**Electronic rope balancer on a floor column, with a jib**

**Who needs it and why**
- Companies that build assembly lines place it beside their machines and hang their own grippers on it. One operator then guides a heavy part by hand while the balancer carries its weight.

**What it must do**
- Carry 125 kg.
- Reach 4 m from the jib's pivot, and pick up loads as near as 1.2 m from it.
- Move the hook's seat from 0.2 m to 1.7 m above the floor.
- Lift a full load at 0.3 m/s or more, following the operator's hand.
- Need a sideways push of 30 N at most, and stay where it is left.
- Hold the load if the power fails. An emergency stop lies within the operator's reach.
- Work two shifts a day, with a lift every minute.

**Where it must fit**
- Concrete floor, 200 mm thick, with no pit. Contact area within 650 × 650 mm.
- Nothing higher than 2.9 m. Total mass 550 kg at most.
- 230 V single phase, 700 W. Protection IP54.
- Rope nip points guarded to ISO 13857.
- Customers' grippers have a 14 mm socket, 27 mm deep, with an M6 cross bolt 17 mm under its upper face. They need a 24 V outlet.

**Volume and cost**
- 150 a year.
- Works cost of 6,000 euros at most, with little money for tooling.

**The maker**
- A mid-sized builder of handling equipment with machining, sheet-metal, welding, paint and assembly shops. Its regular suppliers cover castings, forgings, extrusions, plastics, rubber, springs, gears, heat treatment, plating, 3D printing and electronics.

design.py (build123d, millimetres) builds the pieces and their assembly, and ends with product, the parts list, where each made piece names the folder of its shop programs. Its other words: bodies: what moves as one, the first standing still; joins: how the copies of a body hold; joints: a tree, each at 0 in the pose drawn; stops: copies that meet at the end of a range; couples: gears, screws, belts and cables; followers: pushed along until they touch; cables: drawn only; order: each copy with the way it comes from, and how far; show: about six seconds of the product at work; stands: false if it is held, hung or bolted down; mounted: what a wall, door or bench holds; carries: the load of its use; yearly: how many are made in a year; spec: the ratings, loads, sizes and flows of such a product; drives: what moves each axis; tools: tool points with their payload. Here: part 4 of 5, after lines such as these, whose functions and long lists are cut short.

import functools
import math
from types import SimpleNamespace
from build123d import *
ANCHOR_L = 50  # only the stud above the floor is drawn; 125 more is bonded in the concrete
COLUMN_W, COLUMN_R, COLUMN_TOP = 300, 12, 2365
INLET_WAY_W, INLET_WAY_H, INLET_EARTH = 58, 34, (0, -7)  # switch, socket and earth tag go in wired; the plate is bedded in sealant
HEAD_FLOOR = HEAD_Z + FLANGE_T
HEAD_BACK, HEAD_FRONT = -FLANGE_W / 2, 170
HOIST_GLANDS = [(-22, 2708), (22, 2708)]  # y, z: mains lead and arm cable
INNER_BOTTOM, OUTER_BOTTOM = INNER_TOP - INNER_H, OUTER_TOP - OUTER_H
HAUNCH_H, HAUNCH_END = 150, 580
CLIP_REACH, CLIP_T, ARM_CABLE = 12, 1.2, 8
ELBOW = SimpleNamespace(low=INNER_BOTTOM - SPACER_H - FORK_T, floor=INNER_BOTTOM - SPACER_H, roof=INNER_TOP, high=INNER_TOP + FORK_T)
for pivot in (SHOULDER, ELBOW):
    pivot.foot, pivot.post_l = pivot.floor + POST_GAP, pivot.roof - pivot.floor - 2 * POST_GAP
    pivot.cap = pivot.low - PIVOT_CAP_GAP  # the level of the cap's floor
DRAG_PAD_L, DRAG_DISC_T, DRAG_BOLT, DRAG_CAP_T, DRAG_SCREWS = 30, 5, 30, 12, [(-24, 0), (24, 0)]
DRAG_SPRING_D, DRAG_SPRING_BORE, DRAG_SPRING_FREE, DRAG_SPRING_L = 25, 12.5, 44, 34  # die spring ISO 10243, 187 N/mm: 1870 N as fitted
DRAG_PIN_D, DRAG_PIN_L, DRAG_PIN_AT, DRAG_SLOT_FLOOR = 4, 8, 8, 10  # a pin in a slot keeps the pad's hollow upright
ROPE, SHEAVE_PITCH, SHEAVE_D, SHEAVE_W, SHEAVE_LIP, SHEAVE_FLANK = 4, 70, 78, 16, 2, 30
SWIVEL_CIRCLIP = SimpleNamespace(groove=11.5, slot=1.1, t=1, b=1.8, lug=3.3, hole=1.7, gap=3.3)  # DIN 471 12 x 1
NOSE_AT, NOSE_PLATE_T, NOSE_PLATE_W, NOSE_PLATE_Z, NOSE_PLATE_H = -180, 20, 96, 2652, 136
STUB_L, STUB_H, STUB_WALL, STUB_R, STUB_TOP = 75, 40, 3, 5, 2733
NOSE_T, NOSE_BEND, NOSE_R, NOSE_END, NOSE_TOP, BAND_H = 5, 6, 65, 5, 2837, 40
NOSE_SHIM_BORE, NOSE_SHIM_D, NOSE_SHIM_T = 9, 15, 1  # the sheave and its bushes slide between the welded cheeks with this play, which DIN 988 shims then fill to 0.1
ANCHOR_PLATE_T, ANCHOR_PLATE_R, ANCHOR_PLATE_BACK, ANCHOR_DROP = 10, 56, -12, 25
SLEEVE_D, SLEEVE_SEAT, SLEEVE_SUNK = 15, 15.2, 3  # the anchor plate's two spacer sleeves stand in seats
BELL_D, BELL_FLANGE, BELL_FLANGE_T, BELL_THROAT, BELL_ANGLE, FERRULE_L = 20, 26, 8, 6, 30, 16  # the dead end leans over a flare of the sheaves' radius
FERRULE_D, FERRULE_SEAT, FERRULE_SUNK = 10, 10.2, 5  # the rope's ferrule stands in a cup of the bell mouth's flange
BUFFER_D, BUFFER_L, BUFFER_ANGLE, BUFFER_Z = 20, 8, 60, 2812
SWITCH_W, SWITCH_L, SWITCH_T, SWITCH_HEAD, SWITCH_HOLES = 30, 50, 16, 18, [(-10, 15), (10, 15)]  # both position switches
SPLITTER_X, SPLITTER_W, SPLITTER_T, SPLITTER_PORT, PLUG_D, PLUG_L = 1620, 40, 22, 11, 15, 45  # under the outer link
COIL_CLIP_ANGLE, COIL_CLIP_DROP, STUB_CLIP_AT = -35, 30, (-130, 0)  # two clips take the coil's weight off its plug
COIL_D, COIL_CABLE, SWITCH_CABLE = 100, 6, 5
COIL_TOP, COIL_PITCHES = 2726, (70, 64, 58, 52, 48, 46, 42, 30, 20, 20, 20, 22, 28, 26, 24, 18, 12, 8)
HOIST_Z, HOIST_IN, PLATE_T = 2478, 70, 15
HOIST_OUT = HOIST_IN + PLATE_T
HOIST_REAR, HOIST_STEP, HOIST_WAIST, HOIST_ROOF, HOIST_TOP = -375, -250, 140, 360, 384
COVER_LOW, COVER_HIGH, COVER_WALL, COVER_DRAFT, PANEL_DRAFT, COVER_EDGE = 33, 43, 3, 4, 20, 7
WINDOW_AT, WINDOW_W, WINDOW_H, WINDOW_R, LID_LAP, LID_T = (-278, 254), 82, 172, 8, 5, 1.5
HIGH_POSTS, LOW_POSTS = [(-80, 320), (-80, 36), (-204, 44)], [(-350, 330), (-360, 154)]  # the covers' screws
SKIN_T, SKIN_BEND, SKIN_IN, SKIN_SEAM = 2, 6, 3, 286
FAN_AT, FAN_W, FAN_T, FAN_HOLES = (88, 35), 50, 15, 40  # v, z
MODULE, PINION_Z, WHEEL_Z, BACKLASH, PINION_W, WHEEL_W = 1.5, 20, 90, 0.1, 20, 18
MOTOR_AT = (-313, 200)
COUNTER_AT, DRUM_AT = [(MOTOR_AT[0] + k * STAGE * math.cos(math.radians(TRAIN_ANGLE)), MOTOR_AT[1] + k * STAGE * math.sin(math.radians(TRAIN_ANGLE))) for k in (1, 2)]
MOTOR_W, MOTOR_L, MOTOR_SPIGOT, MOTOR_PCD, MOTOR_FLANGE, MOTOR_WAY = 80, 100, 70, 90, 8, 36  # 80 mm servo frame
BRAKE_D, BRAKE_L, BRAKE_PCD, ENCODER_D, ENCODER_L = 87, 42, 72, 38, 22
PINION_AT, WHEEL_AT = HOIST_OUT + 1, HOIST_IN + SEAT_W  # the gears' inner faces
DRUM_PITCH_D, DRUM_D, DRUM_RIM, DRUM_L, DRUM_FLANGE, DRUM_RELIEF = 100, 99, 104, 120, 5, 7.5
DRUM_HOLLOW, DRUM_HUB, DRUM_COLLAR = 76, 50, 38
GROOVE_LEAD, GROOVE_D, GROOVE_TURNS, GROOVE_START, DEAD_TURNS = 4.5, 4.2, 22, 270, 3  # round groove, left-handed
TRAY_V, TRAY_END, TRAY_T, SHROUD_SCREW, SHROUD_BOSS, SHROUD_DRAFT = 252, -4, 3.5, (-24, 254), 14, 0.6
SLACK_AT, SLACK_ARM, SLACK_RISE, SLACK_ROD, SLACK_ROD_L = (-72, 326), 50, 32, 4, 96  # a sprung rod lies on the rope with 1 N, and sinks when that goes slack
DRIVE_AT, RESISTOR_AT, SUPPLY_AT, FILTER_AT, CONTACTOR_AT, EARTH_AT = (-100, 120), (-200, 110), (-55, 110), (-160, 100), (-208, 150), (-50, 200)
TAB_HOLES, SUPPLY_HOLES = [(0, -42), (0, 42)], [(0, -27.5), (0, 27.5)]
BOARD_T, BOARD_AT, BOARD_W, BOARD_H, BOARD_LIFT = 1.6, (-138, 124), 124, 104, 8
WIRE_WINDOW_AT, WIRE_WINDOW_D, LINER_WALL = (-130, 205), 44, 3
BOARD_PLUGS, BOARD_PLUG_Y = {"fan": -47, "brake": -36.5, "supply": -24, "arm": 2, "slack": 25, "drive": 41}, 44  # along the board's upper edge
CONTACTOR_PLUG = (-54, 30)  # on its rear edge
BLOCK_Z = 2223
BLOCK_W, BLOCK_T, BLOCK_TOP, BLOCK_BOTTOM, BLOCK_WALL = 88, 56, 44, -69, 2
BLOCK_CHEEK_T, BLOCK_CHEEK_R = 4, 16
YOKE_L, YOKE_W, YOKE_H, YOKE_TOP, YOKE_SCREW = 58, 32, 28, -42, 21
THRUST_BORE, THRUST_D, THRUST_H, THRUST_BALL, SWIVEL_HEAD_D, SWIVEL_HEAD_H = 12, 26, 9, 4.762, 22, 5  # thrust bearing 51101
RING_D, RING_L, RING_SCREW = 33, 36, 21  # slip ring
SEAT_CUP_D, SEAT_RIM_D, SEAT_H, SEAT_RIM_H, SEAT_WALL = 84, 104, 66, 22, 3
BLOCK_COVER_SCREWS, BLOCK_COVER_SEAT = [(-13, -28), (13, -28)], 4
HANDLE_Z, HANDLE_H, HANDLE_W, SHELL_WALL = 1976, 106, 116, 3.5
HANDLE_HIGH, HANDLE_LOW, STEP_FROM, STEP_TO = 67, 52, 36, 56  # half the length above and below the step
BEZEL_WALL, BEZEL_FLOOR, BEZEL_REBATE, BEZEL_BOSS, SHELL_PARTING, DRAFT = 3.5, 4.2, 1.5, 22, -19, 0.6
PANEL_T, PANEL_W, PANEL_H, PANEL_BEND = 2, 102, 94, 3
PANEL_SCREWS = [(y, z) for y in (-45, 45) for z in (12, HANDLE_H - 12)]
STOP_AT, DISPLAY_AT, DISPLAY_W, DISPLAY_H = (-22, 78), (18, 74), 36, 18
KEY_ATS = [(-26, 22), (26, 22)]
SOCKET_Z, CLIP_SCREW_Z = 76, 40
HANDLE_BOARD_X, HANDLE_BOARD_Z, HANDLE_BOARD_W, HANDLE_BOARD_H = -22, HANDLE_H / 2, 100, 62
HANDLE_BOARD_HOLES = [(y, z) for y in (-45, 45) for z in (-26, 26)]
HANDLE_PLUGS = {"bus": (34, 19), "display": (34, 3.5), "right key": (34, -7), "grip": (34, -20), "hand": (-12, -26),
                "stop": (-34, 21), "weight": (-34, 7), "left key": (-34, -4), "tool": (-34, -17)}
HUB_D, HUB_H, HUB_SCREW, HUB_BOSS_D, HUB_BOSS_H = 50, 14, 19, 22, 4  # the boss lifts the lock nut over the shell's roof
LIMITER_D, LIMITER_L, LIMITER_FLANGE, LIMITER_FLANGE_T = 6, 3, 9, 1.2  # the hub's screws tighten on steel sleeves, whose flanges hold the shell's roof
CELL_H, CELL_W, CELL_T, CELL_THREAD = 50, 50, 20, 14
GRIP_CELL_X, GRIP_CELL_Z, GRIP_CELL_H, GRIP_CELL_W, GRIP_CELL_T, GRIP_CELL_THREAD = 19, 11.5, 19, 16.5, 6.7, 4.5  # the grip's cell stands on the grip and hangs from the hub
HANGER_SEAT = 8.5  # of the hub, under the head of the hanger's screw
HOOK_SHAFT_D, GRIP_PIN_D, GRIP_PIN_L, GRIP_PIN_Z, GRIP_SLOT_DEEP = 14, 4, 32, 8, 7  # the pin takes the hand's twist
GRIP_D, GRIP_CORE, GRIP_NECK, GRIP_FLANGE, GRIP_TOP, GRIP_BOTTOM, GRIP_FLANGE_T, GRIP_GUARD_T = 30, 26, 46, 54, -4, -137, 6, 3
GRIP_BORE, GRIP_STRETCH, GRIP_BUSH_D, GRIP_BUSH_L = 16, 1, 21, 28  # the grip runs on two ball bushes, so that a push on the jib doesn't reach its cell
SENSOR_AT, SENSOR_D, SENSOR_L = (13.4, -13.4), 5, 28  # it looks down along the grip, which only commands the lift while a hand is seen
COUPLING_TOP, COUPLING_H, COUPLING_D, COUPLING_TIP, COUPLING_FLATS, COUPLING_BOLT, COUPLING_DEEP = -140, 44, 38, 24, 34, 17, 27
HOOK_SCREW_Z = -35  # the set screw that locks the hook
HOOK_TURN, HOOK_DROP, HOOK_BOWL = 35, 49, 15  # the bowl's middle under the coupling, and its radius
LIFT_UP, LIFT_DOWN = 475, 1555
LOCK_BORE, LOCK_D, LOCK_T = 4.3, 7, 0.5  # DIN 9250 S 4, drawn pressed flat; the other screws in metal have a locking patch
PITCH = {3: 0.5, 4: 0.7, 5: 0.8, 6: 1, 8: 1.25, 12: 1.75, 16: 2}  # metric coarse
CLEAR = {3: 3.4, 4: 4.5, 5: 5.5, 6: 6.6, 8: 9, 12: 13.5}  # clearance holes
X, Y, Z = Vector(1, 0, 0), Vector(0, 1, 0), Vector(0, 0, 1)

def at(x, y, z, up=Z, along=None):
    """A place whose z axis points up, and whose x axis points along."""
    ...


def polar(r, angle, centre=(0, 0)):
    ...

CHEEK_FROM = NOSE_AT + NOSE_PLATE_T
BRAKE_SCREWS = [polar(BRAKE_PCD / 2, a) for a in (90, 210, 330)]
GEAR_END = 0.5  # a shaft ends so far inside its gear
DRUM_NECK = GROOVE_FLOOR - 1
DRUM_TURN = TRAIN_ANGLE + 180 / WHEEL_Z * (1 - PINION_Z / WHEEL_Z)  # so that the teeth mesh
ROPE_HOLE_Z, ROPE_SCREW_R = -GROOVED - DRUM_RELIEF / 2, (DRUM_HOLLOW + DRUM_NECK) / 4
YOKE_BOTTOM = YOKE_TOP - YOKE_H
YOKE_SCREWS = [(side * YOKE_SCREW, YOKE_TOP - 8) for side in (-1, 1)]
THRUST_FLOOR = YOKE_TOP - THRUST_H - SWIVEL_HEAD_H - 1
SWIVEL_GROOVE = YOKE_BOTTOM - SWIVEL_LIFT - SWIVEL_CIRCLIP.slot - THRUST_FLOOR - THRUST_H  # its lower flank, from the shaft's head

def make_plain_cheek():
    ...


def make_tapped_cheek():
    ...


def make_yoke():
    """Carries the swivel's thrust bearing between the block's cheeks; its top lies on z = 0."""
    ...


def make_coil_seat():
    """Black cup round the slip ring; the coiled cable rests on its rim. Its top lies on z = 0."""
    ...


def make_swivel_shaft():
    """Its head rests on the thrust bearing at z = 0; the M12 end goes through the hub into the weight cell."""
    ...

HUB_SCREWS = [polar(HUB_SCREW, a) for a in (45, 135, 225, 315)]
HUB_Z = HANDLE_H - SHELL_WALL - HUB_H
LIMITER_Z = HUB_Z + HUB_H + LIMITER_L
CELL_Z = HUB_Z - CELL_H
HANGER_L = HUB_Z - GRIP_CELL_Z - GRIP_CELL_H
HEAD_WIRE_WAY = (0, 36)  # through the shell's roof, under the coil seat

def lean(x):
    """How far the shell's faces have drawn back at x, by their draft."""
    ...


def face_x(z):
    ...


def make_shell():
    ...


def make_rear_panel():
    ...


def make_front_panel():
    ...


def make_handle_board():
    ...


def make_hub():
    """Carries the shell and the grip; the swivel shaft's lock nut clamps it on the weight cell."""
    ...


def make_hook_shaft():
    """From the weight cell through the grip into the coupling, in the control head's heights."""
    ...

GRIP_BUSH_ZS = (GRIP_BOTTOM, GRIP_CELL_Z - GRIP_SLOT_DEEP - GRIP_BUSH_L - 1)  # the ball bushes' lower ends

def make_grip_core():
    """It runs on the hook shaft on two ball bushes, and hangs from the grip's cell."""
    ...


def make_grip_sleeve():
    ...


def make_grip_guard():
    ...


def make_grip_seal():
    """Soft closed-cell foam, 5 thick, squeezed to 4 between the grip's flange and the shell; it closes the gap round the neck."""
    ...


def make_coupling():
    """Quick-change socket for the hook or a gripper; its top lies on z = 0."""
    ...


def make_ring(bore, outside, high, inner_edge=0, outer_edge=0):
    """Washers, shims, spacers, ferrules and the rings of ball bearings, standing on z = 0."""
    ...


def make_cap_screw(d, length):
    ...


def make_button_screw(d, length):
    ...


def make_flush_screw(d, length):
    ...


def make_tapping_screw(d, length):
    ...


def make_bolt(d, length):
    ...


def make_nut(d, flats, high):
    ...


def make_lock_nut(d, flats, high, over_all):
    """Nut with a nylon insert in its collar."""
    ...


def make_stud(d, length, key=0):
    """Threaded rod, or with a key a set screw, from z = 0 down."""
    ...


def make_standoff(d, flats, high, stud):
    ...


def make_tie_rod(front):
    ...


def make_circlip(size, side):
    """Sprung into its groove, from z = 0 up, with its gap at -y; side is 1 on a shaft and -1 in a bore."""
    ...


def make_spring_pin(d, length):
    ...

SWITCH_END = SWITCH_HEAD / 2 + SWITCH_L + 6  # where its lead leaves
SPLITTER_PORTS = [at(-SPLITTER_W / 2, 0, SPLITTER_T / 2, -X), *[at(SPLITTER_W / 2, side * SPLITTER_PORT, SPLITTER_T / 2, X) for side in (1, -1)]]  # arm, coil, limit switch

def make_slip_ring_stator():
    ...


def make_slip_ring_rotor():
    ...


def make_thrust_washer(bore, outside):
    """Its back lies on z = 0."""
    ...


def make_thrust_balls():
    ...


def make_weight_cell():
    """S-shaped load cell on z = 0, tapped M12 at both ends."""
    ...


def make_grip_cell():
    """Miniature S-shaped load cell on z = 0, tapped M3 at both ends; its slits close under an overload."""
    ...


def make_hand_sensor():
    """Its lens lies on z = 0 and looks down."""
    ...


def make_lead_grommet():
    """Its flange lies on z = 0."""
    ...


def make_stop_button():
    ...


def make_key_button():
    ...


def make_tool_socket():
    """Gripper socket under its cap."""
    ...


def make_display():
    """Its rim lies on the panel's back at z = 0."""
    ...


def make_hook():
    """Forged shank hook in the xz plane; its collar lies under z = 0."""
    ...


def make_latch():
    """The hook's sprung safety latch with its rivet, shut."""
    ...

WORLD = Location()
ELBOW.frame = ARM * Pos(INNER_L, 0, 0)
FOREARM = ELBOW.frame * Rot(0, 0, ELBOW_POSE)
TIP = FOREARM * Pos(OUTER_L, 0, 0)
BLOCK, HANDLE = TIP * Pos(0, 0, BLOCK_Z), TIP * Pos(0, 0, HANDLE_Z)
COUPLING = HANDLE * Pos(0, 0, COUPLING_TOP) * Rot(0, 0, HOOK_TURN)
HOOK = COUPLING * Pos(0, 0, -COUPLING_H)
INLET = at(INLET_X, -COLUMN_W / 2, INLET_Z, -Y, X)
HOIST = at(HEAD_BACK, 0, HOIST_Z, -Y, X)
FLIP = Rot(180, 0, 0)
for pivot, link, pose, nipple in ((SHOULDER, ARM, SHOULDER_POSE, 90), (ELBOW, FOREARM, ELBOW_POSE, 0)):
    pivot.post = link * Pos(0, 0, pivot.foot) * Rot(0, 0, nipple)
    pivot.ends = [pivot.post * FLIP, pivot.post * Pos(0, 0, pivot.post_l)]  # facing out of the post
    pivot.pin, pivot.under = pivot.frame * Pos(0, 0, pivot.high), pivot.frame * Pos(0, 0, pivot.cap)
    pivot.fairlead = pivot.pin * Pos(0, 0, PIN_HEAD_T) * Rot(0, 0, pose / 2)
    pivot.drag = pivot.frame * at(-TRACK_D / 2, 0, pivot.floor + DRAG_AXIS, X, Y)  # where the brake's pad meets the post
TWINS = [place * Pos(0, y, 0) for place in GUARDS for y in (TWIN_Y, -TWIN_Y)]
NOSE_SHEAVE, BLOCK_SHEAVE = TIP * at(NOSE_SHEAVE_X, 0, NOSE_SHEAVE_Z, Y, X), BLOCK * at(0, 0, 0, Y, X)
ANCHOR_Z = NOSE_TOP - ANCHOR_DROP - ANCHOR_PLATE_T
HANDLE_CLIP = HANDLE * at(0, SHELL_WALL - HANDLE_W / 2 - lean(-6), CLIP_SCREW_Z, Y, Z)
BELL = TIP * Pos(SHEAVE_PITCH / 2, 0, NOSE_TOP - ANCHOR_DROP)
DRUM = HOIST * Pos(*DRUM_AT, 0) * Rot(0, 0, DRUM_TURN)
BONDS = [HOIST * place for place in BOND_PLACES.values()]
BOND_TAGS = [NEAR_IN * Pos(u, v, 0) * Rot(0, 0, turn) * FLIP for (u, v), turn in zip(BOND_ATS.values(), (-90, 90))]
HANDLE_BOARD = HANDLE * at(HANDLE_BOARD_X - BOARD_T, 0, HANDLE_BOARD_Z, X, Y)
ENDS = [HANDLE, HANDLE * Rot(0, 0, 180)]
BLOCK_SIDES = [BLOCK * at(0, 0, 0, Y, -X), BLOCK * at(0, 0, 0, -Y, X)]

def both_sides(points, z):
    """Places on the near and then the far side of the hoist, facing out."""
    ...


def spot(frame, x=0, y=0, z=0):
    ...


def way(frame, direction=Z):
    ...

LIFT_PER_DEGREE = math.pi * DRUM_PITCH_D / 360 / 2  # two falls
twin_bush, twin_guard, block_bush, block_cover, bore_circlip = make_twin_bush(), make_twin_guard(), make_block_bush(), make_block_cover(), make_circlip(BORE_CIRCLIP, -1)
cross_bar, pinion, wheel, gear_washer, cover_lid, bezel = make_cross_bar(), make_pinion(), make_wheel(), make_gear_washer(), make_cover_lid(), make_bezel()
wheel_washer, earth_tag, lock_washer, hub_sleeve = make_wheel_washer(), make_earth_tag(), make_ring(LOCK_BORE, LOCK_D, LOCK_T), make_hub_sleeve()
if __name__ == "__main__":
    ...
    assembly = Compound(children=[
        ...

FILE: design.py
        *[place * cover_lid for place in both_sides([WINDOW_AT], HOIST_OUT + COVER_LOW - COVER_WALL - LID_T)],  # Cover lid
        *[place * make_standoff(4, 7, COVER_HIGH - COVER_WALL, 8) for place in both_sides(HIGH_POSTS, HOIST_OUT)],  # Long standoff
        *[place * make_standoff(4, 7, COVER_LOW - COVER_WALL, 8) for place in both_sides(LOW_POSTS, HOIST_OUT)],  # Short standoff
        *[place * make_button_screw(4, 10) for place in both_sides(HIGH_POSTS, HOIST_OUT + COVER_HIGH) + both_sides(LOW_POSTS, HOIST_OUT + COVER_LOW)],  # Cover screw

        BLOCK * Pos(0, 0, YOKE_TOP) * make_yoke(),  # Yoke-1
        BLOCK_SIDES[0] * Pos(0, 0, YOKE_W / 2) * make_plain_cheek(),  # Plain cheek-1
        BLOCK_SIDES[1] * Pos(0, 0, YOKE_W / 2) * make_tapped_cheek(),  # Tapped cheek-1
        *[side * Pos(x, y, YOKE_W / 2 + BLOCK_CHEEK_T) * make_flush_screw(5, 16) for side in BLOCK_SIDES for x, y in YOKE_SCREWS],  # Yoke screw
        *[BLOCK_SHEAVE * turn * Pos(0, 0, -YOKE_W / 2) * block_bush for turn in (WORLD, FLIP)],  # Block bush
        BLOCK_SHEAVE * Pos(0, 0, YOKE_W / 2 + BLOCK_CHEEK_T) * make_button_screw(8, 45),  # Block axle-1
        BLOCK_SIDES[1] * Pos(0, 0, YOKE_W / 2 + BLOCK_CHEEK_T) * make_nut(8, 13, 4),  # Block axle nut-1
        *[side * block_cover for side in BLOCK_SIDES],  # Block cover
        *[side * Pos(x, y, YOKE_W / 2 + BLOCK_CHEEK_T + BLOCK_COVER_SEAT) * make_button_screw(4, 8) for side in BLOCK_SIDES for x, y in BLOCK_COVER_SCREWS],  # Block cover screw
        BLOCK * Pos(0, 0, THRUST_FLOOR) * make_thrust_washer(THRUST_BORE + 1, THRUST_D),  # Thrust bearing housing washer-1
        BLOCK * Pos(0, 0, THRUST_FLOOR + THRUST_H / 2) * make_thrust_balls(),  # Thrust bearing balls-1
        BLOCK * Pos(0, 0, THRUST_FLOOR + THRUST_H) * FLIP * make_thrust_washer(THRUST_BORE, THRUST_D - 0.2),  # Thrust bearing shaft washer-1
        BLOCK * Pos(0, 0, THRUST_FLOOR + THRUST_H) * make_swivel_shaft(),  # Swivel shaft-1
        BLOCK * Pos(0, 0, THRUST_FLOOR + THRUST_H + SWIVEL_GROOVE) * make_circlip(SWIVEL_CIRCLIP, 1),  # Swivel circlip-1
        HANDLE * Pos(0, 0, HUB_Z + HUB_H + HUB_BOSS_H) * make_nut(12, 18, 10.8),  # Swivel nut-1
        BLOCK * Pos(0, 0, YOKE_BOTTOM) * make_coil_seat(),  # Coil seat-1
        BLOCK * Pos(0, 0, YOKE_BOTTOM - SEAT_WALL) * FLIP * make_slip_ring_stator(),  # Slip ring stator-1
        BLOCK * Pos(0, 0, YOKE_BOTTOM - SEAT_WALL) * FLIP * make_slip_ring_rotor(),  # Slip ring rotor-1
        BLOCK * at(THRUST_BORE / 2 + 6, 0, YOKE_BOTTOM - SEAT_WALL - RING_L - 5, X) * make_stud(4, 6, 2),  # Slip ring set screw-1
        *[BLOCK * Pos(x, 0, YOKE_BOTTOM - SEAT_WALL - 2) * FLIP * make_cap_screw(4, 12) for x in (-RING_SCREW, RING_SCREW)],  # Slip ring screw

        HANDLE * make_shell(),  # Shell-1
        HANDLE * Pos(*HEAD_WIRE_WAY, HANDLE_H - lean(-7)) * make_lead_grommet(),  # Lead grommet-1
        *[end * bezel for end in ENDS],  # Bezel
        ENDS[0] * make_front_panel(),  # Front panel-1
        ENDS[1] * make_rear_panel(),  # Rear panel-1
        *[end * at(face_x(z), y, z, X) * make_button_screw(4, 30) for end in ENDS for y, z in PANEL_SCREWS],  # Panel screw
        *[HANDLE * at(0, y, z, X, Y) * make_tie_rod(HANDLE_HIGH) for y, z in PANEL_SCREWS if z > STEP_TO],  # Long tie rod
        *[HANDLE * at(0, y, z, X, Y) * make_tie_rod(HANDLE_LOW) for y, z in PANEL_SCREWS if z < STEP_TO],  # Short tie rod
        HANDLE * at(HANDLE_HIGH, *STOP_AT, X) * make_stop_button(),  # Emergency stop-1
        HANDLE * at(HANDLE_HIGH - PANEL_T, *STOP_AT, -X, Y) * make_nut(16, 19, 3),  # Panel nut M16-1
        *[HANDLE * at(HANDLE_LOW, y, z, X) * make_key_button() for y, z in KEY_ATS],  # Key button
        *[HANDLE * at(HANDLE_LOW - PANEL_T, y, z, -X, Y) * make_nut(12, 14, 2.5) for y, z in KEY_ATS],  # Panel nut M12
        HANDLE * at(HANDLE_HIGH - PANEL_T, *DISPLAY_AT, X, Y) * make_display(),  # Display-1
        HANDLE * at(0, lean(-14) - HANDLE_W / 2, SOCKET_Z, -Y) * make_tool_socket(),  # Tool socket-1
        HANDLE * at(0, SHELL_WALL - HANDLE_W / 2 - lean(-10), SOCKET_Z, Y, X) * make_nut(16, 19, 3),  # Panel nut M16-2
        HANDLE_CLIP * Pos(0, 0, 2 * lean(-6) - SHELL_WALL) * FLIP * make_button_screw(4, 12),  # Handle clip screw-1
        HANDLE_CLIP * Pos(0, 0, 2 * CLIP_T) * make_lock_nut(4, 7, 3.2, 5),  # Handle clip nut-1
        HANDLE_BOARD * make_handle_board(),  # Handle board-1
        *[HANDLE_BOARD * Pos(x, y, 0) * FLIP * make_tapping_screw(2.9, 9.5) for x, y in HANDLE_BOARD_HOLES],  # Handle board screw
        HANDLE * Pos(0, 0, HUB_Z) * make_hub(),  # Hub-1
        *[HANDLE * Pos(x, y, LIMITER_Z) * hub_sleeve for x, y in HUB_SCREWS],  # Hub sleeve
        *[HANDLE * Pos(x, y, LIMITER_Z + LIMITER_FLANGE_T) * make_button_screw(4, 12) for x, y in HUB_SCREWS],  # Hub screw
        HANDLE * Pos(0, 0, CELL_Z) * make_weight_cell(),  # Weight cell-1
        HANDLE * Pos(0, 0, CELL_Z) * FLIP * make_nut(12, 18, 6),  # Cell nut-1
        HANDLE * Rot(0, 0, HOOK_TURN) * make_hook_shaft(),  # Hook shaft-1
        HANDLE * at(0, -GRIP_PIN_L / 2, GRIP_PIN_Z, Y, Z) * make_spring_pin(GRIP_PIN_D, GRIP_PIN_L),  # Grip pin-1

        HANDLE * Pos(GRIP_CELL_X, 0, GRIP_CELL_Z) * make_grip_cell(),  # Grip cell-1
        HANDLE * Pos(GRIP_CELL_X, 0, GRIP_TOP - GRIP_FLANGE_T) * FLIP * make_button_screw(3, 25),  # Grip screw-1
        HANDLE * Pos(GRIP_CELL_X, 0, HUB_Z - HANGER_L) * make_ring(3.2, 6, HANGER_L),  # Grip cell spacer-1
        HANDLE * Pos(GRIP_CELL_X, 0, HUB_Z + HANGER_SEAT) * make_cap_screw(3, 70),  # Grip cell screw-1
        HANDLE * make_grip_core(),  # Grip core-1
        *[HANDLE * Pos(0, 0, z) * make_ring(HOOK_SHAFT_D, GRIP_BUSH_D, GRIP_BUSH_L, -0.5, -0.5) for z in GRIP_BUSH_ZS],  # Grip bush
        HANDLE * Pos(*SENSOR_AT, GRIP_TOP - GRIP_FLANGE_T) * make_hand_sensor(),  # Hand sensor-1
        HANDLE * Pos(*SENSOR_AT, GRIP_CELL_Z) * make_nut(SENSOR_D, 8, 2.5),  # Sensor nut-1
        HANDLE * Pos(0, 0, GRIP_BOTTOM + GRIP_GUARD_T) * make_grip_sleeve(),  # Grip sleeve-1
        HANDLE * Pos(0, 0, GRIP_BOTTOM) * make_grip_guard(),  # Grip guard-1
        HANDLE * Pos(0, 0, GRIP_TOP) * make_grip_seal(),  # Grip seal-1
        COUPLING * make_coupling(),  # Coupling-1
        COUPLING * at(-COUPLING_FLATS / 2, 0, -COUPLING_BOLT, -X) * make_bolt(6, 45),  # Coupling bolt-1
        COUPLING * at(COUPLING_FLATS / 2, 0, -COUPLING_BOLT, X) * make_nut(6, 10, 7),  # Coupling nut-1
        COUPLING * at(0, 6 + 8, HOOK_SCREW_Z, Y) * make_stud(4, 8, 2),  # Hook set screw-1
        HOOK * make_hook(),  # Hook-1
        HOOK * make_latch(),  # Hook latch-1
    ])


# ================================================================ what the pieces are
GREEN, YELLOW, BLACK = "#2fa83c paint", "#e0be3a plastic", "#1a1a1c plastic"
S355, S235, FREE_STEEL, ALLOY, GEAR_STEEL = "structural steel S355", "mild steel S235", "free-cutting steel 11SMnPb30", "alloy steel 42CrMo4", "case-hardening steel 16MnCr5"
BAR_ALU, SHEET_ALU = "aluminium 6061-T6", "aluminium 5052-H32"


def made(material, finish, *names, **more):
    return {name: {"folder": name.lower().replace(" ", "_"), "material": material, "finish": finish, **more} for name in names}


def bought(name, material, finish, grams, *threads):
    return {"bought": name, "material": material, "finish": finish, "grams": grams, **({"threads": list(threads)} if threads else {})}


def male(d, start, end, pitch=None):
    return {"male": True, "d": d, "pitch": pitch or PITCH[d], "from": list(start), "to": list(end)}


def female(d, start, end, pitch=None):
    return {**male(d, start, end, pitch), "male": False}


def standoff(d, high, stud, grams):
    return bought(f"hexagon standoff M{d} x {high}, male and female", "brass C360", "nickel", grams, male(d, (0, 0, 0), (0, 0, -stud)), female(d, (0, 0, high), (0, 0, high - min(high - 1, 10))))


def tie_rod(front, grams):
    half = front - BEZEL_BOSS
    return bought(f"hexagon standoff M4 x {2 * half}, tapped at both ends", "brass C360", "nickel", grams, *[female(4, (0, 0, side * half), (0, 0, side * (half - 12))) for side in (-1, 1)])


MOTOR_NAME, BRAKE_NAME = "AC servo motor 230 V 600 W, 1.9 N m, 3000 rpm, 80 mm frame, through shaft with lip seal", "spring-applied brake 5 N m, 24 V 20 W, bore 14, flange"
TAPER_NAME = "taper roller bearing 32009, 45 x 75 x 20"
LIMIT_NAME, SLACK_NAME = [f"position switch 24 V 3 A with {lever} lever, positively opening" for lever in ("roller", "rod")]
ENCODER_NAME, RING_NAME, HOOK_NAME = "absolute multiturn kit encoder 5 V, push-on hub 8", "through-bore slip ring, bore 12, 8 ways of 2 A", "shank hook 250 kg, M12, with sprung safety latch"
PINION_END = HOIST_IN - PINION_AT - PINION_W + GEAR_END
PIECES = {
    **made(S355, GREEN, "Base plate", "Column", "Gusset", "Column flange", "Head base", "Head side", "Head front", "Head back", "Head top", "Bumper seat", "Drag block", "Shoulder cap",
           "Shoulder post", "Elbow post", "Inner tube", "Haunch", "Haunch cap", "Root plate", "Lug", "Fork wall", "Fork spacer",
           "Fork plate", "Outer tube", "Boss", "Axle boss", "Nose plate", "Nose stub", "Nose lid"),
    **made(S235, GREEN, "Right cheek", "Left cheek", "Nose band"),
    **made(S235, "zinc steel", "Inlet plate", "Anchor plate", "Plain cheek", "Tapped cheek"),
    **made(S355, "zinc steel", "Elbow cap", "Drag cap"),
    **made(S235, "blackened steel", "Fairlead"),
    **made("phosphor bronze", "bronze", "Fairlead pin", "Bell mouth"),
    **made("rubber EPDM", "black rubber", "Bumper", "Fold pad", "Grip sleeve", "Wire liner"),
    **made("foam", "black foam", "Cover gasket", "Inlet mat", "Outlet mat", "Grip seal"),
    **made(ALLOY, "steel", "Shoulder pin", "Elbow pin", "Countershaft", "Drum shaft"),
    **made(ALLOY, "blackened steel", "Swivel shaft"),
    **made("hardened shaft steel", "ground steel", "Hook shaft"),
    **made(FREE_STEEL, "zinc steel", "Short bush", "Twin foot", "Nose bush", "Block bush", "Gear washer", "Wheel washer"),
    **made("steel C45", "zinc steel", "Coupling"),
    **made("steel C45", "blackened steel", "Drag disc"),
    **made("phenolic laminate", "brown plastic", "Drag pad"),
    **made("acetal (POM)", BLACK, "Sheave", "Fairlead washer"),
    **made(BAR_ALU, "black paint", "Board plate", "Motor plate", "Grip core", "Grip guard"),
    **made(BAR_ALU, "aluminium", "Cross bar", "Gear case", "Yoke", "Hub"),
    **made("steel C45", "steel", "Drum"),
    **made(GEAR_STEEL, "blackened steel", "Pinion", "Wheel"),
    **made("FR4", "green plastic", "Control board", "Handle board"),
    **made(SHEET_ALU, "black paint", "Belly", "Hood"),
    **made(SHEET_ALU, "#8d9094 paint", "Front panel", "Rear panel"),
    **made("ABS", YELLOW, "Near cover", "Far cover", "Bezel"),
    **made("ABS", BLACK, "Cover lid", "Coil seat"),
    **made("PA12", YELLOW, "Block cover"),
    **made("PA12", BLACK, "Visor"),
    **made("ABS V0", BLACK, "Drum shroud"),
    **made("PA12", "#8d9094 plastic", "Cowl"),
    **made("ABS", "#e4e2dc plastic", "Shell"),
    **made("acetal (POM)", BLACK, "Twin guard"),
    **made(FREE_STEEL, "zinc steel", "Twin bush"),
    **made(S235, GREEN, "Nose back"),
    **{name: {"bought": size} for name, size in {
        "Anchor stud": f"ROD M16x{ANCHOR_L}", "Anchor washer": "ISO7089 M16", "Anchor nut": "ISO4032 M16", "Inlet screw": "ISO7380 M5x10", "Head bolt": "ISO4017 M12x60",
        "Head washer": "ISO7089 M12", "Head nut": "ISO4032 M12", "Pivot screw": "ISO4762 M8x25", "Pin screw": "ISO10642 M5x16", "Drag bolt": f"ISO4017 M12x{DRAG_BOLT}", "Drag nut": "ISO4035 M12",
        "Drag cap screw": "ISO10642 M8x25", "Fairlead screw": "ISO10642 M8x30", "Inlet earth screw": "ISO7380 M4x5", "Block axle": "ISO7380 M8x45", "Block axle nut": "ISO4035 M8",
        "Sheave bearing outer ring": "BEARING 6201", "Sheave bearing inner ring": "BEARING 6201", "Twin screw": "ISO7380 M8x35", "Nose axle": "ISO7380 M8x60",
        "Anchor screw": "ISO7380 M8x40", "Splitter screw": "ISO7380 M4x30", "Switch screw": "ISO4762 M4x25", "Clip screw": "ISO7380 M4x8", "Frame screw": "ISO10642 M6x25", "Hoist screw": "ISO4762 M8x30",
        "Motor screw": "ISO4762 M5x20", "Brake screw": "ISO4762 M4x50", "Encoder screw": "ISO4762 M3x8", "Rope screw": "ISO4026 M6x6", "Shaft bearing outer ring": "BEARING 6005",
        "Shaft bearing inner ring": "BEARING 6005", "Gear screw": "ISO10642 M5x12", "Unit screw": "ISO7380 M4x12", "Earth screw": "ISO7380 M4x12", "Sheet screw": "ISO7380 M4x12",
        "Hub screw": "ISO7380 M4x12", "Supply screw": "ISO10642 M3x20", "Board screw": "ISO7380 M3x6", "Fan screw": "TAPPING 2.9x25", "Cover screw": "ISO7380 M4x10",
        "Yoke screw": "ISO10642 M5x16", "Block cover screw": "ISO7380 M4x8", "Slip ring screw": "ISO4762 M4x12", "Slip ring set screw": "ISO4026 M4x6", "Panel screw": "ISO7380 M4x30", "Handle clip screw": "ISO7380 M4x12",
        "Handle clip nut": "ISO10511 M4", "Sensor nut": "ISO4035 M5x0.5", "Handle board screw": "TAPPING 2.9x9.5", "Cell nut": "ISO4035 M12", "Grip screw": "ISO7380 M3x25", "Grip cell screw": "ISO4762 M3x70",
        "Case screw": "ISO10642 M4x35", "Shroud insert": "INSERT M6x12", "Bond screw": "ISO7380 M4x10", "Bond nut": "ISO4032 M4",
        "Swivel nut": "ISO4032 M12", "Hook set screw": "ISO4026 M4x8", "Coupling bolt": "ISO4017 M6x45", "Coupling nut": "ISO7040 M6"}.items()},
    "Gland": {"bought": "GLAND M16", "finish": BLACK},
    "Main switch": bought("two-pole main switch 250 V 10 A with thermal breaker, M20", "PA6", "#55585c plastic", 30, male(20, (0, 0, 0), (0, 0, -10), 1.5)),
    "Mains socket": bought("three-pole mains inlet 250 V 16 A, IP67, M20", "brass C360", "nickel", 45, male(20, (0, 0, 0), (0, 0, -10), 1.5)),
    "Lock washer": bought(f"ribbed lock washer DIN 9250 M4, {LOCK_BORE} x {LOCK_D} x {LOCK_T}", "spring steel", "blackened steel", 0.1),
    "Guard washer": bought("large or penny washer ISO7093 M8, 24 x 2, zinc steel", S235, "zinc steel", 6.2),
    "Pivot shim": bought("shim ring DIN 988 35 x 45 x 1", "spring steel", "steel", 5),
    "Nose shim": bought(f"shim ring DIN 988 {NOSE_SHIM_BORE} x {NOSE_SHIM_D} x {NOSE_SHIM_T}", "spring steel", "steel", 0.9),
    "Pivot bearing cup": bought(TAPER_NAME, "bearing steel 100Cr6", "ground steel", 120),
    "Pivot bearing cone": bought(TAPER_NAME, "bearing steel 100Cr6", "ground steel", 220),
    "Pivot seal": bought("shaft seal 55 x 75 x 8", "rubber NBR", "black rubber", 24),
    "Grease nipple": bought("cone-head grease nipple M6 x 1", FREE_STEEL, "zinc steel", 3, male(6, (0, 0, 0), (0, 0, -5.5))),
    "Drag spring": bought(f"compression spring ISO 10243, {DRAG_SPRING_D} x {DRAG_SPRING_BORE}, free length {DRAG_SPRING_FREE}, 187 N/mm", "spring steel", "red paint", 65),
    "Sheave circlip": bought("bore circlip DIN 472 32 x 1.2, groove 33.7 x 1.3", "spring steel", "blackened steel", 2.3),
    "Drum circlip": bought("shaft circlip DIN 471 30 x 1.5, groove 28.6 x 1.6", "spring steel", "blackened steel", 3.3),
    "Swivel circlip": bought("shaft circlip DIN 471 12 x 1, groove 11.5 x 1.1", "spring steel", "blackened steel", 0.5),
    "Grip pin": bought(f"slotted spring pin ISO 8752 {GRIP_PIN_D} x {GRIP_PIN_L}", "spring steel", "blackened steel", 1.9),
    "Drag pin": bought(f"slotted spring pin ISO 8752 {DRAG_PIN_D} x {DRAG_PIN_L}", "spring steel", "blackened steel", 0.5),
    "Anchor spacer": bought(f"spacer sleeve 8.4 x {SLEEVE_D} x {ANCHOR_DROP + SLEEVE_SUNK}", S235, "zinc steel", 27),
    "Rope ferrule": bought("swaged stop sleeve for 4 mm wire rope", "stainless steel 316", "steel", 6),
    "Limit switch": bought(LIMIT_NAME, "zinc", "#55585c paint", 110),
    "Limit lever": bought(LIMIT_NAME, "stainless steel 304", "steel", 20),
    "Slack switch": bought(SLACK_NAME, "zinc", "#55585c paint", 110),
    "Slack lever": bought(SLACK_NAME, "stainless steel 304", "steel", 22),
    "Splitter": bought("M12 Y splitter, 8 ways, 30 V 2 A", "TPU", BLACK, 45, *[female(12, spot(port), spot(port, z=-9), 1) for port in SPLITTER_PORTS]),
    "Cable plug": bought("straight M12 plug, 8 pins, keyed, 30 V 2 A, moulded on its cable", "TPU", BLACK, 14, male(12, (0, 0, 0), (0, 0, -8), 1)),
    "Nose buffer": bought(f"rubber buffer {BUFFER_D} x {BUFFER_L} with M5 stud", "steel C45", "black rubber", 9, male(5, (0, 0, 0), (0, 0, -NOSE_T))),
    "Coil clip": bought("nylon P-clip 6 mm", "PA6", BLACK, 1.2),
    "Clip standoff": standoff(4, COIL_CLIP_DROP, 8, 11),
    "Cable clip": bought("nylon P-clip 8 mm", "PA6", BLACK, 1.5),
    "Motor stator": bought(MOTOR_NAME, BAR_ALU, "black paint", 1750, *[female(4, (x, y, MOTOR_L), (x, y, MOTOR_L - 11)) for x, y in BRAKE_SCREWS]),
    "Motor rotor": bought(MOTOR_NAME, "steel C45", "steel", 850, female(5, (0, 0, PINION_END), (0, 0, PINION_END + 12))),
    "Brake body": bought(BRAKE_NAME, "steel C45", "zinc steel", 950, *[female(3, (x, 0, BRAKE_L), (x, 0, BRAKE_L - 8)) for x in (-23, 23)]),
    "Brake disc": bought(BRAKE_NAME, "steel C45", "blackened steel", 90),
    "Encoder case": bought(ENCODER_NAME, "PC", BLACK, 30),
    "Encoder disc": bought(ENCODER_NAME, BAR_ALU, "aluminium", 8),
    "Drum key": bought("parallel key DIN 6885 A 8 x 7 x 40", "steel C45", "steel", 17),
    "Pinion key": bought("parallel key DIN 6885 A 5 x 5 x 16", "steel C45", "steel", 3),
    "Wheel key": bought("parallel key DIN 6885 A 8 x 7 x 20", "steel C45", "steel", 8),
    "Servo drive": bought("servo drive 110 to 230 V 750 W, 4 A rated and 12 A peak, with safe torque off and a brake contact", BAR_ALU, "#55585c plastic", 950),
    "Braking resistor": bought("braking resistor 100 ohm 100 W, aluminium case, with thermal switch opening at 160 C", BAR_ALU, "aluminium", 110),
    "Contactor": bought("two-pole contactor 250 V 16 A, coil 24 V 3 W", "PA6", "#55585c plastic", 200),
    "Mains filter": bought("mains filter 250 V 10 A with fuse", S235, "zinc steel", 180),
    "Power supply": bought("enclosed power supply 24 V 50 W, input 110 to 230 V", SHEET_ALU, "aluminium", 230, *[female(3, (x, y, 0), (x, y, 6)) for x, y in SUPPLY_HOLES]),
    "Earth tag": bought("ring terminal M4 for the earth wire", "copper", "tin", 1),
    "Bond tag": bought("ring terminal M4 for the earth wire", "copper", "tin", 1),
    "Fan": bought("fan 50 x 15, 24 V 2 W", "PBT-GF30", BLACK, 25),
    "Board standoff": standoff(3, BOARD_LIFT, 6, 2),
    "Long standoff": standoff(4, COVER_HIGH - COVER_WALL, 8, 14),
    "Short standoff": standoff(4, COVER_LOW - COVER_WALL, 8, 11),
    "Thrust bearing housing washer": bought("thrust ball bearing 51101, 12 x 26 x 9", "bearing steel 100Cr6", "ground steel", 8),
    "Thrust bearing balls": bought("thrust ball bearing 51101, 12 x 26 x 9", "bearing steel 100Cr6", "ground steel", 5.5),
    "Thrust bearing shaft washer": bought("thrust ball bearing 51101, 12 x 26 x 9", "bearing steel 100Cr6", "ground steel", 8),
    "Slip ring stator": bought(RING_NAME, "PC", BLACK, 40),
    "Slip ring rotor": bought(RING_NAME, "PC", BLACK, 20, female(4, (13, 0, RING_L + 5), (THRUST_BORE / 2, 0, RING_L + 5))),
    "Emergency stop": bought("emergency stop button 16 mm, 24 V, two opening contacts", "PA6", "#c8201c plastic", 18, male(16, (0, 0, 0), (0, 0, -10), 1)),
    "Key button": bought("push button 12 mm, 24 V, IP65", "PA6", BLACK, 6, male(12, (0, 0, 0), (0, 0, -10), 0.75)),
    "Panel nut M16": bought("panel nut M16 x 1", "brass C360", "nickel", 3, female(16, (0, 0, 0), (0, 0, 3), 1)),
    "Panel nut M12": bought("panel nut M12 x 0.75", "brass C360", "nickel", 1, female(12, (0, 0, 0), (0, 0, 2.5), 0.75)),
    "Display": bought("OLED display module 5 V 0.2 W, I2C", "glass", "#20262c plastic", 12),
    "Tool socket": bought("four-pole gripper socket 24 V with cap, M16", "PA6", BLACK, 14, male(16, (0, 0, 0), (0, 0, -10), 1)),
    "Weight cell": bought("S-type load cell 200 kg, 3 to 10 V, M12", "stainless steel 304", "steel", 300, female(12, (0, 0, 0), (0, 0, CELL_THREAD + 2)), female(12, (0, 0, CELL_H), (0, 0, CELL_H - CELL_THREAD - 2))),
    "Grip cell": bought("miniature S-type load cell 10 kg with overload stop to 100 kg, 3 to 10 V, M3", BAR_ALU, "aluminium", 6,
                        female(3, (0, 0, 0), (0, 0, GRIP_CELL_THREAD)), female(3, (0, 0, GRIP_CELL_H), (0, 0, GRIP_CELL_H - GRIP_CELL_THREAD))),
    "Hub sleeve": bought(f"flanged compression limiter for M4, {CLEAR[4]} x {LIMITER_D} x {LIMITER_L}, flange {LIMITER_FLANGE} x {LIMITER_FLANGE_T}", FREE_STEEL, "zinc steel", 0.7),
    "Grip cell spacer": bought(f"spacer sleeve 3.2 x 6 x {HANGER_L:g}", BAR_ALU, "aluminium", 3.3),
    "Lead grommet": bought("rubber grommet for a 10 mm hole and a 4 mm cable", "rubber EPDM", "black rubber", 0.5),
    "Grip bush": bought(f"linear ball bush KH1428, {HOOK_SHAFT_D} x {GRIP_BUSH_D} x {GRIP_BUSH_L}", "bearing steel 100Cr6", "steel", 21),
    "Hand sensor": bought("diffuse photoelectric sensor 24 V, M5 x 0.5, range 50", "stainless steel 304", "steel", 4, male(SENSOR_D, (0, 0, 0), (0, 0, SENSOR_L - 4), 0.5)),
    "Long tie rod": tie_rod(HANDLE_HIGH, 26),
    "Short tie rod": tie_rod(HANDLE_LOW, 17),
    "Hook": bought(HOOK_NAME, ALLOY, "black paint", 210, male(12, (0, 0, 0), (0, 0, 15))),
    "Hook latch": bought(HOOK_NAME, "stainless steel 304", "steel", 4),
}


def copies(name, *numbers):
    return [f"{name}-{n}" for n in numbers]


def first(name, count):
    return copies(name, *range(1, count + 1))


def ones(*names):
    return [f"{name}-1" for name in names]


def fairlead_set(k):
    """The fairlead of the shoulder (1) or the elbow (2), with the axles and the guard of its sheaves."""
    return [f"Fairlead-{k}", f"Twin guard-{k}", *[c for name in ("Twin foot", "Twin bush", "Guard washer", "Twin screw", "Sheave bearing inner ring") for c in copies(name, 2 * k - 1, 2 * k)]]


SHEAVE_BODIES = {"left shoulder sheave": "shoulder fairlead", "right shoulder sheave": "shoulder fairlead", "left elbow sheave": "elbow fairlead", "right elbow sheave": "elbow fairlead",
                 "nose sheave": "outer link", "block sheave": "hook block"}
BODIES = {
    "frame": ["Base plate-1"],
    "inner link": [*ones("Shoulder post", "Root plate", "Inner tube", "Haunch", "Haunch cap", "Fork wall", "Fork spacer", "Grease nipple", "Elbow pin", "Elbow cap"), "Gland-5", "Boss-3",
                   *first("Cable clip", 4), *first("Clip screw", 4), *[c for name in ("Pivot bearing cup", "Pivot seal", "Lug", "Fork plate", "Fold pad") for c in first(name, 2)],
                   *copies("Pivot bearing cone", 3, 4), "Pivot shim-2", *copies("Pivot screw", 4, 5, 6), *copies("Pin screw", 5, 6, 7, 8),
                   *[f"Drag {name}-2" for name in ("block", "pin", "pad", "spring", "disc", "cap", "bolt", "nut")], *copies("Drag cap screw", 3, 4), *[f"Fairlead {name}-2" for name in ("washer", "pin", "screw")]],
    "outer link": [*ones("Elbow post", "Outer tube", "Axle boss", "Nose plate", "Nose stub", "Right cheek", "Left cheek", "Nose band", "Nose lid", "Nose back", "Nose axle", "Anchor plate", "Rope ferrule",
                         "Bell mouth", "Nose bush", "Nose shim", "Nose buffer", "Limit switch", "Splitter", "Clip standoff", "Short bush"), "Sheave bearing inner ring-5", "Grease nipple-2",
                   *copies("Cable clip", *range(5, 10)), *copies("Clip screw", *range(5, 12)), *copies("Pivot bearing cup", 3, 4), *copies("Pivot seal", 3, 4), *first("Cable plug", 3),
                   *[c for name in ("Boss", "Anchor spacer", "Anchor screw", "Switch screw", "Splitter screw", "Coil clip") for c in first(name, 2)]],
    "limit lever": ["Limit lever-1"],
    "slack lever": ["Slack lever-1"],
    "shoulder fairlead": fairlead_set(1),
    "elbow fairlead": fairlead_set(2),
    "hook block": [*ones("Yoke", "Plain cheek", "Tapped cheek", "Thrust bearing housing washer", "Coil seat", "Slip ring stator", "Block axle", "Block axle nut"), "Sheave bearing inner ring-6",
                   *first("Yoke screw", 4), *first("Block cover screw", 4), *[c for name in ("Block bush", "Block cover", "Slip ring screw") for c in first(name, 2)]],
    "handle": [*ones("Swivel shaft", "Thrust bearing shaft washer", "Slip ring rotor", "Slip ring set screw", "Shell", "Front panel", "Rear panel", "Emergency stop", "Display", "Tool socket", "Handle clip screw",
                     "Handle clip nut", "Handle board", "Hub", "Weight cell", "Cell nut", "Hook shaft", "Grip cell", "Grip screw", "Grip cell spacer", "Grip cell screw", "Grip core", "Grip sleeve", "Grip guard",
                     "Swivel circlip", "Swivel nut", "Grip pin", "Hand sensor", "Coupling", "Coupling bolt", "Coupling nut", "Hook set screw", "Hook", "Grip seal", "Lead grommet"), "Cable clip-10", *first("Panel screw", 8), *first("Handle board screw", 4), *first("Hub screw", 4),
               *first("Hub sleeve", 4), "Sensor nut-1",
               *[c for name in ("Bezel", "Long tie rod", "Short tie rod", "Panel nut M16", "Panel nut M12", "Key button", "Grip bush") for c in first(name, 2)]],
    "ball cage": ["Thrust bearing balls-1"],
    "latch": ["Hook latch-1"],
    "drum": [*ones("Drum", "Drum shaft", "Drum key", "Drum circlip", "Rope screw"), "Wheel-2", "Wheel key-2", "Wheel washer-2", "Gear screw-4", *copies("Shaft bearing inner ring", 3, 4)],
    "countershaft": [*ones("Countershaft", "Wheel", "Wheel key", "Wheel washer"), "Pinion-2", "Pinion key-2", "Gear washer-2", *copies("Gear screw", 2, 3), *first("Shaft bearing inner ring", 2)],
    "rotor": [*ones("Motor rotor", "Pinion", "Pinion key", "Gear washer", "Gear screw", "Brake disc", "Encoder disc"), "Pinion key-3"],
    **{name: [f"Sheave-{k}", f"Sheave bearing outer ring-{k}", f"Sheave circlip-{k}"] for k, name in enumerate(SHEAVE_BODIES, 1)},
}


def joined(how, copy, *others):
    return [[copy, other, how] for other in others]


HEAD_WALLS = [*first("Head side", 2), "Head front-1", "Head back-1"]
JOINS = [
    *joined("weld", "Column-1", "Base plate-1", "Column flange-1", *first("Gusset", 4)), *joined("weld", "Base plate-1", *first("Gusset", 4)),
    *joined("weld", "Head base-1", *HEAD_WALLS, "Drag block-1"), *joined("weld", "Head top-1", *HEAD_WALLS),
    *joined("weld", "Head front-1", *HEAD_WALLS[:2], "Bumper seat-1"), *joined("weld", "Head back-1", *HEAD_WALLS[:2]), *joined("glue", "Head front-1", *first("Bumper", 2)),
    *joined("weld", "Shoulder post-1", *first("Lug", 2)), *joined("weld", "Root plate-1", *first("Lug", 2), "Inner tube-1", "Haunch-1"), *joined("weld", "Haunch-1", "Inner tube-1", "Haunch cap-1"),
    *joined("weld", "Inner tube-1", "Fork wall-1", "Fork spacer-1", "Fork plate-2", "Boss-3"), *joined("weld", "Fork wall-1", "Fork spacer-1", *first("Fork plate", 2)),
    *joined("weld", "Fork plate-1", "Fork spacer-1", "Drag block-2"), *joined("glue", "Inner tube-1", *first("Fold pad", 2)),
    *joined("weld", "Outer tube-1", "Elbow post-1", "Boss-1", "Nose plate-1"), *joined("weld", "Nose plate-1", "Nose stub-1"),
    *[j for cheek in ("Right cheek-1", "Left cheek-1") for j in joined("weld", cheek, "Nose plate-1", "Nose stub-1", "Nose band-1", "Nose lid-1", "Nose back-1")], *joined("weld", "Nose lid-1", "Nose band-1", "Boss-2"),
    ["Axle boss-1", "Right cheek-1", "weld"],
    *[[f"Pivot {name}-{k}", "Shoulder post-1" if k < 3 else "Elbow post-1", "press"] for name in ("bearing cup", "seal") for k in range(1, 5)],
    *[[f"Sheave-{k}", f"Sheave bearing outer ring-{k}", "press"] for k in range(1, 7)],
    *[[f"Sheave circlip-{k}", f"Sheave-{k}", "snap"] for k in range(1, 7)], ["Drum circlip-1", "Drum shaft-1", "snap"], ["Swivel circlip-1", "Swivel shaft-1", "snap"],
    *joined("press", "Countershaft-1", *first("Shaft bearing inner ring", 2)), *joined("press", "Drum shaft-1", "Drum-1", *copies("Shaft bearing inner ring", 3, 4)),
    ["Encoder disc-1", "Motor rotor-1", "press"], ["Grip pin-1", "Hook shaft-1", "press"], *[[f"Drag pin-{k}", f"Drag block-{k}", "press"] for k in (1, 2)],
    ["Bell mouth-1", "Anchor plate-1", "press"], *joined("press", "Grip core-1", *first("Grip bush", 2)), *joined("press", "Drum shroud-1", *first("Shroud insert", 2)),
    *joined("glue", "Belly-1", "Inlet mat-1", "Outlet mat-1"),
    ["Rope ferrule-1", "Bell mouth-1", "rests"],  # it is swaged on the rope, which pulls it down on the bell mouth
    *joined("glue", "Board plate-1", "Wire liner-1", "Cover gasket-1"), ["Cover gasket-2", "Motor plate-1", "glue"], ["Visor-1", "Hood-1", "glue"],
    ["Cover lid-1", "Near cover-1", "glue"], ["Cover lid-2", "Far cover-1", "glue"], ["Display-1", "Front panel-1", "glue"], ["Grip guard-1", "Grip core-1", "glue"], ["Grip seal-1", "Grip core-1", "glue"], ["Lead grommet-1", "Shell-1", "glue"], ["Grip sleeve-1", "Grip core-1", "press"],
]


# ================================================================ rope and cables
def leg(body, frame, *points):
    """Points of a cable's way on one body, each (x, y, z, direction) in the frame."""
    return [[body, spot(frame, x, y, z), way(frame, Vector(heading).normalized())] for x, y, z, heading in points]


def wound(body, frame, r, angles, sense, z=lambda angle: 0, climb=lambda angle: 0):
    """Points round the frame's z axis, counterclockwise if sense is 1."""
    return leg(body, frame, *[(*polar(r, a), z(a), (*polar(sense, a + 90), climb(a))) for a in angles])


def spread(start, end, steps):
    return [start + (end - start) * k / steps for k in range(steps + 1)]


def heading(frame, start, end, across=0):
    """The angle in the frame of a rope between two places; across: how far it steps to the left on its way."""
    x, y, _ = (frame.inverse() * end).position - (frame.inverse() * start).position
    return (math.degrees(math.atan2(y, x) + math.asin(across / math.hypot(x, y))) + 90) % 360 - 90


def cable(d, *legs, finish="black rubber"):
    return {"d": d, "finish": finish, "through": [point for points in legs for point in points]}


def in_hoist(d, *points, finish="black rubber"):
    return cable(d, leg("frame", HOIST, *points), finish=finish)


def in_handle(plug, *points, d=2.5):
    y, z = HANDLE_PLUGS[plug]
    return cable(d, leg("handle", HANDLE, *points, (HANDLE_BOARD_X + 8, y, HANDLE_BOARD_Z + z, -X)))


def board_plug(name):
    return BOARD_AT[0] + BOARD_PLUGS[name], BOARD_AT[1] + BOARD_PLUG_Y, HOIST_OUT + BOARD_LIFT + BOARD_T + 4.5, -Y


def window(u, v, sense=1):
    return WIRE_WINDOW_AT[0] + u, WIRE_WINDOW_AT[1] + v, HOIST_IN + PLATE_T / 2, sense * Z


def backward(*points):
    return [(x, y, z, -Vector(direction)) for x, y, z, direction in points[::-1]]


FALL = SHEAVE_PITCH / 2
WRAP_END = 90 - 360 * round(DEAD_TURNS + LIFT_DOWN / LIFT_PER_DEGREE / 360)  # where the rope leaves the drum, in the hoist's frame


def groove_z(angle):
    return -GROOVE_LEAD * (GROOVE_TURNS / 2 + 1 + (angle - DRUM_TURN - GROOVE_START) / 360)


DRUM_AXIS = HOIST * Pos(*DRUM_AT, 0)
ROPE_OFF = DRUM_AXIS * Pos(0, DRUM_PITCH_D / 2, groove_z(WRAP_END))
SHOULDER_WRAP = heading(TWINS[0], ROPE_OFF, TWINS[0], -FALL) - 90, -90, heading(TWINS[0], TWINS[0], TWINS[2]) - 90
ELBOW_WRAP = heading(TWINS[2], TWINS[0], TWINS[2]) - 90, -90, heading(TWINS[2], TWINS[2], NOSE_SHEAVE, FALL) - 90
ROPES = [  # one rope, drawn as its end in the drum, its turns and its free length; a link that turns right lays it on the other twin sheave
    cable(ROPE, leg("drum", DRUM, (DRUM_HOLLOW / 2, 0, ROPE_HOLE_Z, X), (DRUM_NECK / 2, 0, ROPE_HOLE_Z, X)), finish="steel"),
    cable(ROPE, wound("drum", DRUM_AXIS, DRUM_PITCH_D / 2, range(0, WRAP_END - 1, -45), -1, groove_z, lambda a: GROOVE_LEAD / math.pi / DRUM_PITCH_D), finish="steel"),
    cable(ROPE, leg("frame", ROPE_OFF, (0, 0, 0, X)),
          *[wound(body, TWINS[0], FALL, [a], 1) for body, a in zip(("frame", "shoulder fairlead", "inner link"), SHOULDER_WRAP)],
          *[wound(body, TWINS[2], FALL, [a], 1) for body, a in zip(("inner link", "elbow fairlead", "outer link"), ELBOW_WRAP)],
          wound("outer link", NOSE_SHEAVE, FALL, (-90, -45, 0), 1), wound("hook block", BLOCK_SHEAVE, FALL, spread(180, 0, 4), -1),
          leg("outer link", BELL, (0, 0, -ANCHOR_PLATE_T, Z), (0, 0, BELL_FLANGE_T - FERRULE_SUNK + FERRULE_L, Z)), finish="steel"),
]

COIL_LEVELS = [COIL_TOP - sum(COIL_PITCHES[:k]) for k in range(len(COIL_PITCHES) + 1)]
COIL = [point for top, pitch in zip(COIL_LEVELS, COIL_PITCHES) for point in wound(
    "outer link" if top > BLOCK_Z + 2 * BLOCK_TOP else "hook block", TIP, COIL_D / 2, range(180, 540, 90), 1, lambda a: top - pitch * (a - 180) / 360, lambda a: -pitch / math.pi / COIL_D)]
PLUG_END, PLUG_Z = SPLITTER_W / 2 + PLUG_L - 8, OUTER_BOTTOM - SPLITTER_T / 2
UNDER_STUB, COIL_CLIP_Z, LIMIT_LEAD_Z = STUB_TOP - STUB_H - COIL_CABLE / 2 - CLIP_T, ANCHOR_Z - COIL_CLIP_DROP - COIL_CABLE / 2 - CLIP_T, ANCHOR_Z - SWITCH_T / 2
TAIL_Z = BLOCK_Z + YOKE_BOTTOM + SEAT_RIM_H - SEAT_H + 7
LOOP_Z = ELBOW.low - 62  # the arm cable's loop passes under the elbow's axis, so that it is long enough at every angle
UNDER_INNER, UNDER_OUTER, UNDER_HAUNCH = [z - ARM_CABLE / 2 - CLIP_T for z in (INNER_BOTTOM, OUTER_BOTTOM, INNER_BOTTOM - HAUNCH_H - 6)]
GLAND_V, DRIVE_TOP, DRIVE_BOTTOM, DRIVE_PLUGS = HOIST_GLANDS[0][1] - HOIST_Z, DRIVE_AT[1] + 83, DRIVE_AT[1] - 83, 28 - HOIST_IN
FILTER_IN, FILTER_OUT, CONTACTOR_COIL, CONTACTOR_POLES = FILTER_AT[1] + 35, FILTER_AT[1] - 35, CONTACTOR_AT[1] + 35, CONTACTOR_AT[1] - 35
EARTH_WIRE = "#7fb52a plastic"


def to_nose(side):
    """From a plug of the splitter through the nose plate's arch, and along the stub."""
    y = side * CLIP_REACH
    return [*leg("outer link", FOREARM, (SPLITTER_X + PLUG_END, side * SPLITTER_PORT, PLUG_Z, X)),
            *leg("outer link", TIP, (NOSE_AT - 32, y, PLUG_Z + 3, (1, 0, 0.3)), (NOSE_AT + 6, y, NOSE_PLATE_Z + 8, (0.7, 0, 1)), (STUB_CLIP_AT[0] - 7, y, UNDER_STUB, X), (CHEEK_FROM + STUB_L - 10, y, UNDER_STUB, X))]


LEADS = [
    cable(5, leg("frame", INLET, (16, 0, -14, -Z), (16, 0, -26, -Z), (-2, -6, -44, -X), (-20, -6, -24, Z))),

    cable(2.5, leg("frame", INLET, (18, 5, -14, -Z), (9, 12, -28, (-1, 0.7, 0)), (0, 17, -14, Z), (0, INLET_EARTH[1] + 17, -2, (0, -1, 0.6))), finish=EARTH_WIRE),
    cable(8, leg("frame", INLET, (-13, 3, -24, -Z), (-10, 80, -100, Y)), leg("frame", WORLD, (0, 0, 600, Z), (0, 0, COLUMN_TOP - 50, Z), (0, 0, HEAD_FLOOR + 50, Z),
                                                                          (HEAD_BACK + 40, *HOIST_GLANDS[0], -X), (HEAD_BACK - 25, *HOIST_GLANDS[0], -X)),
          leg("frame", HOIST, (-110, GLAND_V - 10, 22, (-1, -0.4, 0)), (FILTER_AT[0], FILTER_IN, 50, -Y))),
    in_hoist(2.5, (FILTER_AT[0] + 16, FILTER_IN, 60, Y), (-100, 178, 62, X), (-32, 182, 64, X), (-22, 191, 66, Y), (EARTH_AT[0] + 17, EARTH_AT[1], HOIST_IN - 2, -X), finish=EARTH_WIRE),
    *[cable(2.5, leg("frame", sheet, (17, 0, -SKIN_T - 2, X)), leg("frame", plate, (17, 0, 2, -X)), finish=EARTH_WIRE) for sheet, plate in zip(BONDS, BOND_TAGS)],
    in_hoist(6, (FILTER_AT[0] - 8, FILTER_OUT, 55, -Y), (-191, 42, 50, -X), (-215, 66, 44, Y), (CONTACTOR_AT[0] - 8, CONTACTOR_POLES, 40, Y)),
    in_hoist(6, (CONTACTOR_AT[0] + 10, CONTACTOR_POLES, 26, -Y), (-196, 70, 20, -Y), (-160, 27, 0, (1, -0.4, -0.6)), (-114, 17, -26, (0.6, 0, -0.8)), (DRIVE_AT[0], DRIVE_BOTTOM, DRIVE_PLUGS, Y)),
    in_hoist(3, (RESISTOR_AT[0] - 8, RESISTOR_AT[1] + 35, -58, Y), (-212, 180, -42, (0, 1, 1)), (-216, 197, 12, Z), (CONTACTOR_AT[0] - 8, CONTACTOR_COIL, 26, -Y)),
    in_hoist(3, (CONTACTOR_AT[0] + 10, CONTACTOR_COIL, 30, Y), (-184, 198, 36, (1, 0, 0.3)), (-142, 192, 50, (1, 0, 0.6)), window(2, -12), (-146, 192, 110, -X), (-203, 187, 106, (-1, -0.5, -0.1)),
             (-217, 167, 101, -Y), (BOARD_AT[0] + CONTACTOR_PLUG[0] - 8, BOARD_AT[1] + CONTACTOR_PLUG[1], board_plug("fan")[2], X)),
    in_hoist(SWITCH_CABLE, (SLACK_AT[0], SLACK_AT[1] - SWITCH_END, HOIST_IN - SWITCH_T / 2, -Y), (SLACK_AT[0], TRAY_V - 4, HOIST_IN - SWITCH_T / 2, -Y), (-102, 222, 56, (-1, -0.3, 0)),
             window(6, 11), (-118, 202, 108, (0.3, -1, 0)), board_plug("slack")),
    in_hoist(5, (FILTER_AT[0] + 10, FILTER_OUT, 50, -Y), (-132, 46, 44, X), (-114, 66, 38, Y), (-110, 165, 32, Y), (-90, 186, 38, X), (-72, 165, 46, -Y), (-72, SUPPLY_AT[1] + 35.5, 46, -Y)),
    in_hoist(4, (-40, SUPPLY_AT[1] + 35.5, 46, Y), (-40, 175, 46, Y), (-75, 202, 48, -X), (-120, 200, 52, -X), window(-7, -8), (-152, 187, 100, (-1, -0.8, 0)), board_plug("supply")),
    in_hoist(7, (DRIVE_AT[0] - 30, DRIVE_TOP, DRIVE_PLUGS, Y), (-165, 226, -34, -X), (MOTOR_AT[0] + MOTOR_W / 2 + 14, MOTOR_AT[1], MOTOR_L - 24 - HOIST_IN, -X)),
    in_hoist(4, (RESISTOR_AT[0] + 12, RESISTOR_AT[1] + 35, -58, Y), (-180, 200, -52, Y), (-162, 218, -48, X), (DRIVE_AT[0] - 43, DRIVE_TOP, DRIVE_PLUGS, -Y)),
    in_hoist(4, (MOTOR_AT[0] + ENCODER_D / 2 - 1, MOTOR_AT[1] + 6, 90, X), (-200, 206, 92, X), (-154, 208, 94, (1, 0.3, 0)), window(-7, 10, -1), (-120, 228, 10, (0.4, 0, -1)), (-94, 224, -32, (1, -0.6, -0.8)),
             (DRIVE_AT[0] + 20, DRIVE_TOP, DRIVE_PLUGS, -Y)),
    in_hoist(3, (MOTOR_AT[0] + BRAKE_D / 2, MOTOR_AT[1], 58, X), (-160, 205, 62, X), window(-13, 1), (-160, 198, 100, (-1, -0.7, 0)), board_plug("brake")),
    in_hoist(2.5, (HOIST_STEP + 13, FAN_AT[0] + FAN_W / 2, FAN_AT[1], Y), (HOIST_STEP + 13, 174, 40, Y), (-214, 193, 50, (1, 0.2, 0.2)), (-158, 198, 62, X), window(-13, -4), (-168, 190, 94, (-1, -0.4, 0.1)), board_plug("fan")),
    in_hoist(6, (DRIVE_AT[0] + 40, DRIVE_TOP, DRIVE_PLUGS, Y), (-72, 216, -5, (-0.5, -0.2, 1)), (-108, 208, 40, (-0.5, 0, 1)), window(11, 0), (-106, 192, 101, (0.7, -1, 0)), board_plug("drive")),
